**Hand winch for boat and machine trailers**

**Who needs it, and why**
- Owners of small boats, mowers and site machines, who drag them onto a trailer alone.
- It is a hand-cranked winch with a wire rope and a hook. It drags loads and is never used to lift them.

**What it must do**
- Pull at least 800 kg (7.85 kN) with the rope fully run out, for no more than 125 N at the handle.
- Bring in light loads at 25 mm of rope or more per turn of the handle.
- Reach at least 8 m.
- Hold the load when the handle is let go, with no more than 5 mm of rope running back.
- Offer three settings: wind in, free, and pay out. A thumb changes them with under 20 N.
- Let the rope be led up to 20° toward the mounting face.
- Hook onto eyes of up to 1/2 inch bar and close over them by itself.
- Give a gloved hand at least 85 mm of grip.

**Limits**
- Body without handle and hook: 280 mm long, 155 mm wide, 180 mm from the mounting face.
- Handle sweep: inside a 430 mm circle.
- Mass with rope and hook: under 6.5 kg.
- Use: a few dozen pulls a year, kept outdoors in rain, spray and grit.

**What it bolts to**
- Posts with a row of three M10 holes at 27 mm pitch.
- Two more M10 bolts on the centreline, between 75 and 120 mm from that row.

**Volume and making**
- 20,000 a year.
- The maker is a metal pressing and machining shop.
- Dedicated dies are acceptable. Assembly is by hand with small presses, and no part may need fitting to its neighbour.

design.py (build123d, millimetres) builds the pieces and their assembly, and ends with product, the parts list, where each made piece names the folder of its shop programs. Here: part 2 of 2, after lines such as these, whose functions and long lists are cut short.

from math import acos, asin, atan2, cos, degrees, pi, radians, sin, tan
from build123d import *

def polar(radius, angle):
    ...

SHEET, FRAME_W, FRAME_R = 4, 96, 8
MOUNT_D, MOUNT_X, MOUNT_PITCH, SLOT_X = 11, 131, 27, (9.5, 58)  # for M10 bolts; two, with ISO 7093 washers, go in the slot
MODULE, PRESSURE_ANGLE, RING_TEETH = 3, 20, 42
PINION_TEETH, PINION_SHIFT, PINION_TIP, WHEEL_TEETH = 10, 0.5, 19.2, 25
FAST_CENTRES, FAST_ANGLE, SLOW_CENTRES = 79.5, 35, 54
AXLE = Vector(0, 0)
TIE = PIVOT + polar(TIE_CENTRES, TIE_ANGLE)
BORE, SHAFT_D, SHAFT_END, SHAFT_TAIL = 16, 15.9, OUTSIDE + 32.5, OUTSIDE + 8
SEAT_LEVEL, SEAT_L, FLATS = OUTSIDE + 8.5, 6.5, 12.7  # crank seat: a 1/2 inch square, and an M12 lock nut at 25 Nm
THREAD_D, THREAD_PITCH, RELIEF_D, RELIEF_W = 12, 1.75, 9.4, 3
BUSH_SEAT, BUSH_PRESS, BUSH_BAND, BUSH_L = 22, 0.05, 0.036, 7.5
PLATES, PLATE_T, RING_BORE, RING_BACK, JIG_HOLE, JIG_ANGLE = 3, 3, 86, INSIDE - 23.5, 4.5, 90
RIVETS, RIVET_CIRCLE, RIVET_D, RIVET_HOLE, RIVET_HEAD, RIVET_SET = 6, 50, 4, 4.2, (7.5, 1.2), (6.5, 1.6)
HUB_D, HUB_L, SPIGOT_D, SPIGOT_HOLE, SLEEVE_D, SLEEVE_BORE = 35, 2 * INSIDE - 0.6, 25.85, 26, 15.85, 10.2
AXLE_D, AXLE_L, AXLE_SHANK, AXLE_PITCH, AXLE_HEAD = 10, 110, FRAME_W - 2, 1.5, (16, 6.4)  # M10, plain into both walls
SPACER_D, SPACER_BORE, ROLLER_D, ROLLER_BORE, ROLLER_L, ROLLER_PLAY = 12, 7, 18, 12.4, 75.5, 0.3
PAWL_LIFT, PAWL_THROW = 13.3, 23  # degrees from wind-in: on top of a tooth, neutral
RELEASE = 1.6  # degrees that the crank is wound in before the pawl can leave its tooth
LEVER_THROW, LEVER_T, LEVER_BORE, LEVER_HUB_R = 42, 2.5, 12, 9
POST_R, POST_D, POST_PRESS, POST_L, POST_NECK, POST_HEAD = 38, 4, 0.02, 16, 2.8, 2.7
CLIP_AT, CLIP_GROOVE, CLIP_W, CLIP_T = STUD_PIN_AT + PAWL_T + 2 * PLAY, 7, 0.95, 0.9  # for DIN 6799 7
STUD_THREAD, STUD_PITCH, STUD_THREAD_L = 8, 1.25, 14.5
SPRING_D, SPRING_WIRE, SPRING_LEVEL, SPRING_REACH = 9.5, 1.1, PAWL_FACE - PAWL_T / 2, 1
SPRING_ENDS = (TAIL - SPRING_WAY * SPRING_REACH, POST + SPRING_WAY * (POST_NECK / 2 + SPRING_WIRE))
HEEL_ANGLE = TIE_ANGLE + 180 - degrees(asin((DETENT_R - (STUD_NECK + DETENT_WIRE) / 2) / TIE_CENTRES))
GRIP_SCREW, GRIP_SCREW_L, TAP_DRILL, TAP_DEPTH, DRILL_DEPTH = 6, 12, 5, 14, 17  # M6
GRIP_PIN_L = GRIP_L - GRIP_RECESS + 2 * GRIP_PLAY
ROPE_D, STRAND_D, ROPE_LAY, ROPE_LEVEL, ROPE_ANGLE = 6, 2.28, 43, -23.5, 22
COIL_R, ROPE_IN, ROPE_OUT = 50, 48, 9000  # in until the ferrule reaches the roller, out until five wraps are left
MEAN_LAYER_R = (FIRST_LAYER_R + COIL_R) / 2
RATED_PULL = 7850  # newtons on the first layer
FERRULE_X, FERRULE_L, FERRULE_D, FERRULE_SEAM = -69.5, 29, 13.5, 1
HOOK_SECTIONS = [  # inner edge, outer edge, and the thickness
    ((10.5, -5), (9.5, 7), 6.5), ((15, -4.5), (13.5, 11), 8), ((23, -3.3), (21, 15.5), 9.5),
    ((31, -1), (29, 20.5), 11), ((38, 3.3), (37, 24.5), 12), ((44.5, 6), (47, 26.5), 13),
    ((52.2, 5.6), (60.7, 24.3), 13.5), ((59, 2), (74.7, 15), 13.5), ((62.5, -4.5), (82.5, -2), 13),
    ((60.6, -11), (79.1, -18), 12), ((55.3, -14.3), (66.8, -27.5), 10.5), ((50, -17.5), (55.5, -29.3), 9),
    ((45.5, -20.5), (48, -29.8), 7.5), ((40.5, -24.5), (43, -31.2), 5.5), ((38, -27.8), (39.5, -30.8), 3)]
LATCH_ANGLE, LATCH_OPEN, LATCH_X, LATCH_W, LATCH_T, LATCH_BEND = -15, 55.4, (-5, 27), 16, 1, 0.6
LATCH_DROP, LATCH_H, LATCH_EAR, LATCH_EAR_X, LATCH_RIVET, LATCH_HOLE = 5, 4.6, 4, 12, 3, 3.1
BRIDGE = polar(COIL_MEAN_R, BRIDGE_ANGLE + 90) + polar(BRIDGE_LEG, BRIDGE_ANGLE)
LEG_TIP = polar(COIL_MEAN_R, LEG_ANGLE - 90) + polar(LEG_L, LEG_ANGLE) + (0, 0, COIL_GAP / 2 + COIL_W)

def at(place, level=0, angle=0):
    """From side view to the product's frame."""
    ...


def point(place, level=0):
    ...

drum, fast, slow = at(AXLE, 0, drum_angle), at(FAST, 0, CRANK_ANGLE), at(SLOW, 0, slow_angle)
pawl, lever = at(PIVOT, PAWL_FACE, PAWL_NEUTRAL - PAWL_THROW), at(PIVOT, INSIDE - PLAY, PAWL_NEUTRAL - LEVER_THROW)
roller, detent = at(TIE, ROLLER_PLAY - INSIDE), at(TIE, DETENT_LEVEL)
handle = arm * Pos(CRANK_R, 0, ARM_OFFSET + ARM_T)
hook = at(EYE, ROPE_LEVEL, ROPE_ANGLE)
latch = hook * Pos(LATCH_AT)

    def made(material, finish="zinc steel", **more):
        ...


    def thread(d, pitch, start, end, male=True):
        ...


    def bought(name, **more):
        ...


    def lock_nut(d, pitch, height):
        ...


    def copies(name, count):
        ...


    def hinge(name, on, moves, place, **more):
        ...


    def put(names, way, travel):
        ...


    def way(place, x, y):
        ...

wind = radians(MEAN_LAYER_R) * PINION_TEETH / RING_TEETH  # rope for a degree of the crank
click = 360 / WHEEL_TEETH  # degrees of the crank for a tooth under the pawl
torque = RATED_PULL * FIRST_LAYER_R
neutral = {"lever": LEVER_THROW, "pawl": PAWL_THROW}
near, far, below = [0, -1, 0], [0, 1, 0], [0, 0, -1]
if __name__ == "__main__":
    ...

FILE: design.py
    pieces = {
        "Frame": made("structural steel S355"),  # the pressings are of the forming grade S355MC
        "Doubler": made("structural steel S355"),
        "Bush": made("sintered steel", "steel"),  # porous iron-copper, filled with oil
        "Axle sleeve": made("structural steel S355"),
        "Axle bolt": made("bolt steel 23MnB4", threads=[thread(AXLE_D, AXLE_PITCH, -AXLE_L, -AXLE_SHANK - AXLE_PITCH)]),
        "Tie spacer": made("structural steel S355"),
        "Rope roller": made("structural steel S355"),
        "Hub": made("structural steel S355"),
        "Gear flange": made("structural steel S355"),
        "Rope flange": made("structural steel S355"),
        "Gear plate": made("steel C45"),
        "Gear rivet": made("cold-heading steel C10C", set=True),
        "Rope clamp": made("steel C45"),
        "Shaft": made("steel C45", threads=[thread(THREAD_D, THREAD_PITCH, SHAFT_END, SEAT_LEVEL + SEAT_L + RELIEF_W)]),
        "Cluster gear": made("sintered steel", "steel"),  # gears and pawl are of a hardening low-alloy powder
        "Slow pinion": made("sintered steel", "steel"),
        "Pawl": made("sintered steel", "steel"),
        "Lever": made("sintered steel", "blackened steel"),
        "Pawl stud": made("bolt steel 23MnB4", threads=[thread(STUD_THREAD, STUD_PITCH, STUD_THREAD_L, STUD_PITCH)]),
        "Pawl spring": made("stainless spring steel 301", "stainless steel"),
        "Detent spring": made("stainless spring steel 301", "stainless steel", flexible=True),
        "Crank saddle": made("structural steel S355"),
        "Crank arm": made("structural steel S355"),
        "Grip pin": made("cold-heading steel C10C", set=True, threads=[thread(GRIP_SCREW, 1, GRIP_PIN_L, GRIP_PIN_L - TAP_DEPTH, male=False)]),
        "Grip": made("PP", "black plastic"),
        "Hook": made("alloy steel 42CrMo4"),
        "Latch": made("steel DC01"),
        "Latch spring": made("stainless spring steel 301", "stainless steel", flexible=True),
    }
    for name, piece in pieces.items():
        piece["folder"] = name.lower().replace(" ", "_")
    rope = {"finish": "zinc steel", "material": "galvanised steel wire rope"}
    product = {
        "name": "Two-speed hand winch",
        "yearly": 20000,
        "pieces": {
            **pieces,
            "Axle nut": lock_nut(AXLE_D, AXLE_PITCH, 11.4),
            "Tie bolt": bought("hexagon bolt DIN 931 M6 x 110, 8.8", threads=[thread(6, 1, -92, -110)]),
            "Tie nut": lock_nut(6, 1, 7.6),
            "Pawl nut": lock_nut(STUD_THREAD, STUD_PITCH, 9.2),
            "Crank nut": lock_nut(THREAD_D, THREAD_PITCH, 14.4),
            "Clamp bolt": bought("cup square bolt DIN 603 M5 x 16", threads=[thread(5, 0.8, -16, -4)]),
            "Clamp nut": bought("all-metal lock nut DIN 980 M5", threads=[thread(5, 0.8, 0, 5.1, male=False)]),
            "Grip screw": {"bought": f"ISO7045 M{GRIP_SCREW}x{GRIP_SCREW_L}"},  # with a thread-locking patch
            "Pawl clip": {"bought": f"DIN6799 {CLIP_GROOVE}"},
            "Latch rivet": {"bought": f"RIVET {LATCH_RIVET}x{LATCH_W}"},
            "Cross pin": {"bought": "spring pin ISO 8752 5 x 22", "finish": "blackened steel", "material": "spring steel"},
            "Spring post": bought(f"grooved pin with neck DIN 1469 {POST_D} x {POST_L}"),
            "Circlip": {"bought": "circlip DIN 471 16 x 1", "finish": "blackened steel", "material": "spring steel", "flexible": True},
            # wraps, free length and eye are one rope
            "Rope coil": {"bought": "wire rope 7 x 19, 6 mm x 10 m, grade 1960, 25.5 kN: the wraps on the drum", "grams": 1354, **rope},
            "Rope eye": {"bought": "wire rope 7 x 19, 6 mm: the eye at its end", "grams": 19, **rope},
            "Ferrule": {"bought": "oval aluminium sleeve for 6 mm wire rope, as swaged", "finish": "aluminium", "material": "aluminium"},
        },
        "bodies": {
            "frame": ["Frame-1", "Doubler-1"],
            "drum": ["Hub-1", "Gear flange-1", "Rope flange-1", "Rope coil-1", "Rope clamp-1", *copies("Gear plate", PLATES),
                     *copies("Gear rivet", RIVETS), *copies("Clamp bolt", 2), *copies("Clamp nut", 2)],
            "fast shaft": ["Shaft-1", "Cluster gear-1", "Cross pin-1", "Circlip-1", "Circlip-3", "Crank saddle-1", "Crank arm-1", "Crank nut-1",
                           "Grip pin-1", "Grip screw-1"],
            "slow shaft": ["Shaft-2", "Slow pinion-1", "Cross pin-2", "Circlip-2", "Circlip-4"],
            "pawl": ["Pawl-1"],
            "lever": ["Lever-1", "Spring post-1"],
            "roller": ["Rope roller-1"],
            "grip": ["Grip-1"],
            "hook": ["Hook-1", "Rope eye-1", "Ferrule-1", "Latch spring-1"],  # the hook swings in the rope's eye
            "latch": ["Latch-1", "Latch rivet-1"],
        },
        "joins": [
            *[[name, "Frame-1", "press"] for name in copies("Bush", 4)],
            ["Gear flange-1", "Hub-1", "weld"], ["Rope flange-1", "Hub-1", "weld"],  # MAG fillets
            ["Doubler-1", "Frame-1", "weld"], ["Crank saddle-1", "Crank arm-1", "weld"],  # MAG fillets
            ["Cross pin-1", "Shaft-1", "press"], ["Cross pin-1", "Cluster gear-1", "press"],
            ["Cross pin-2", "Shaft-2", "press"], ["Cross pin-2", "Slow pinion-1", "press"],
            *[[name, "Gear flange-1", "stake"] for name in copies("Gear rivet", RIVETS)],
            ["Spring post-1", "Lever-1", "press"], ["Grip pin-1", "Crank arm-1", "stake"],
            ["Rope coil-1", "Hub-1", "linked"], ["Rope eye-1", "Hook-1", "linked"], ["Ferrule-1", "Rope eye-1", "crimp"],
        ],
        "joints": [
            # a thrown pawl lets the crank turn one way; moved to the slow shaft, the crank drives from there
            hinge("crank", "frame", "fast shaft", fast, range=[-ROPE_OUT / wind, ROPE_IN / wind], after=neutral, holds_by=["Pawl-1", "Slow pinion-1"]),
            hinge("slow shaft", "frame", "slow shaft", slow),
            hinge("drum", "frame", "drum", drum),
            hinge("grip", "fast shaft", "grip", handle),
            hinge("roller", "frame", "roller", roller),
            hinge("lever", "frame", "lever", lever, range=[0, 2 * LEVER_THROW], holds_by=["Detent spring-1", "Lever-1"]),
            hinge("pawl", "frame", "pawl", pawl, range=[0, 2 * PAWL_THROW], after={"crank": RELEASE}),  # its spring draws it after the lever
            # the hook has no guide: the taut rope keeps it on this line
            {"name": "rope", "type": "slide", "on": "frame", "moves": "hook", "at": list(hook.position), "axis": way(hook, 1, 0), "range": [-ROPE_IN, ROPE_OUT]},
            hinge("latch", "hook", "latch", latch, range=[0, LATCH_OPEN]),
        ],
        "stops": [
            *[{"joint": "lever", "at": end, "between": ["Lever-1", "Bush-2"]} for end in (0, 2 * LEVER_THROW)],
            *[{"joint": "pawl", "at": end, "between": ["Pawl-1", "Slow pinion-1"]} for end in (0, 2 * PAWL_THROW)],
            *[{"joint": "latch", "at": end, "between": ["Latch-1", "Hook-1"]} for end in (0, LATCH_OPEN)],
        ],

        "couples": [
            {"follows": "drum", "drive": "crank", "ratio": -PINION_TEETH / RING_TEETH, "between": ["Gear plate-2", "Cluster gear-1"]},
            {"follows": "slow shaft", "drive": "crank", "ratio": -WHEEL_TEETH / PINION_TEETH, "between": ["Slow pinion-1", "Cluster gear-1"]},
            {"follows": "rope", "drive": "drum", "ratio": radians(MEAN_LAYER_R), "drum": "Rope coil-1", "cable": True},
        ],
        "bends": [["Detent spring-1", "Lever-1"]],
        "springs": [
            {"copy": "Pawl spring-1", "from": ["pawl", point(SPRING_ENDS[0], SPRING_LEVEL)], "to": ["lever", point(SPRING_ENDS[1], SPRING_LEVEL)]},
            {"copy": "Latch spring-1", "from": ["hook", list((latch * Pos(BRIDGE)).position)], "to": ["latch", list((latch * Pos(LEG_TIP)).position)]},
        ],
        "cables": [{"d": ROPE_D, "finish": "zinc steel", "through": [
            ["drum", point(polar(HUB_D / 2 + ROPE_D, ROPE_ANGLE - 180), ROPE_LEVEL), way(hook, 0, -1)],
            ["frame", point(polar(COIL_R, ROPE_ANGLE - 90), ROPE_LEVEL), way(hook, 1, 0)],
            ["frame", point(TIE + polar((ROLLER_D + ROPE_D) / 2, ROPE_ANGLE - 90), ROPE_LEVEL), way(hook, 1, 0)],
            ["hook", list((hook * Pos(FERRULE_X, 0, ROPE_D / 2)).position), way(hook, 1, 0)]]}],

        "order": [
            {"put": ["Frame-1"]}, put(["Doubler-1"], below, 110),
            put(["Bush-1", "Bush-2"], near, 10), put(["Bush-3", "Bush-4"], far, 10),
            # teeth, the lever's cam and the bores of lever, pawl, roller, hub and grip are greased as they go in
            {"group": "ratchet", "steps": [
                {"put": ["Lever-1"]}, put(["Spring post-1"], far, 10), put(["Pawl stud-1"], far, 20), put(["Pawl-1"], far, 12),
                put(["Pawl clip-1"], [1, 0, 0], 12), {"put": ["Pawl spring-1"], "in_place": "threaded"}]},
            {"put": ["@ratchet"], "path": [[0, 16, 0], [0, 0, -70]]}, put(["Pawl nut-1"], near, 15),
            # an offset ram presses each cross pin in from the base's side, while an anvil from the open side backs the gear's hub
            {"put": ["Slow pinion-1"], "path": [[-8, 0, 8], [-20, 0, 0], [0, 0, -90]]}, put(["Shaft-2"], near, 125), put(["Cross pin-2"], way(slow, 1, 0), 25),
            {"put": ["Cluster gear-1"], "path": [[-10, 0, 0], [0, 0, -110]]}, put(["Shaft-1"], near, 125), put(["Cross pin-1"], way(fast, -1, 0), 25),
            put(["Circlip-1", "Circlip-2"], near, 30), put(["Circlip-3", "Circlip-4"], far, 10),
            {"group": "brace", "steps": [{"put": ["Tie spacer-1"]}, put(["Rope roller-1"], far, 80), put(["Detent spring-1"], near, 15)]},
            put(["@brace"], way(at(TIE, 0, HEEL_ANGLE), -1, 0), 70), put(["Tie bolt-1"], far, 115), put(["Tie nut-1"], near, 15),
            {"group": "reel", "steps": [
                {"put": ["Hub-1"]}, put(["Gear flange-1"], near, 40), put(["Rope flange-1"], far, 30),
                *[put([name], near, 30) for name in copies("Gear plate", PLATES)], put(copies("Gear rivet", RIVETS), near, 20),
                put(copies("Clamp bolt", 2), near, 18), put(["Rope clamp-1"], far, 20), put(copies("Clamp nut", 2), far, 10),
                put(["Axle sleeve-1"], far, 95)]},
            put(["@reel"], way(at(AXLE, 0, FAST_ANGLE), -1, 0), 100), put(["Axle bolt-1"], far, 115), put(["Axle nut-1"], near, 20),
            {"group": "crank", "steps": [
                {"put": ["Crank arm-1"]}, put(["Crank saddle-1"], far, 15), put(["Grip pin-1"], near, 15), put(["Grip-1"], near, 95), put(["Grip screw-1"], near, 20)]},
            put(["@crank"], near, 30), put(["Crank nut-1"], near, 20),
            {"group": "hook", "steps": [
                {"put": ["Hook-1"]}, put(["Latch spring-1"], way(hook, 0, -1), 12), put(["Latch-1"], way(hook, -0.87, -0.5), 25), put(["Latch rivet-1"], near, 15),
                {"put": ["Rope eye-1"], "in_place": "threaded"}, put(["Ferrule-1"], way(hook, -1, 0), 35)]},  # slid on wide, then swaged
            {"put": ["Rope coil-1"], "in_place": "wound"},  # the tail goes under the clamp, the nuts are tightened, and the crank winds it on
            put(["@hook"], way(hook, 1, 0), 30),
        ],
        "show": [
            {"move": {"crank": RELEASE}, "seconds": 0.15},
            {"move": neutral, "seconds": 0.5},
            {"move": {"crank": -1440}, "seconds": 1.4},
            {"move": {"latch": LATCH_OPEN}, "seconds": 0.4},
            {"move": {"latch": 0, "lever": 0, "pawl": PAWL_LIFT}, "seconds": 0.4},
            {"move": {"crank": RELEASE - 3 * click}, "seconds": 2.4, "steady": True},
            *[step for k in (3, 2, 1) for step in (
                {"move": {"pawl": 0}, "seconds": 0.06},
                {"move": {"crank": RELEASE + (1 / 3 - k) * click, "pawl": PAWL_LIFT}, "seconds": 0.1, "steady": True},
                {"move": {"crank": RELEASE + (1 - k) * click}, "seconds": 0.2, "steady": True})],
            {"move": {"pawl": 0}, "seconds": 0.06},
            {"move": {"crank": 0}, "seconds": 0.15},
        ],
        "stands": False,
        "mounted": ["Frame-1"],
        "tolerances": {"Bush": {"features": [{"at": [(BUSH_SEAT + BUSH_PRESS) / 2, 0, -SHEET / 2], "size": [-BUSH_BAND, 0]}]}},
        "spec": {
            "grams": 6260,
            "mates": [["Shaft-2", "M12"], ["Frame-1", f"holes {MOUNT_PITCH}"]],
            # the rated torque, as a pull on the mean layer; it takes 100 N at the grip on the slow shaft
            "work": [{"drive": "crank", "by": "arm", "out": "rope", "travel": ROPE_OUT, "newtons": round(torque / MEAN_LAYER_R)}],
            "loads": [{"on": "Hook-1", "newtons": RATED_PULL, "way": way(hook, 1, 0), "at": list((hook * Pos(*HOOK_SECTIONS[8][0])).position)},
                      # the rope turns 14 degrees over the roller on its way from the first layer
                      {"on": "Rope roller-1", "newtons": round(2 * RATED_PULL * sin(radians(7))), "way": way(at(TIE, 0, ROPE_ANGLE - 7), 0, 1), "at": point(TIE, ROPE_LEVEL)},
                      {"joint": "drum", "newton_metres": round(torque / 1000)}],
        },
    }
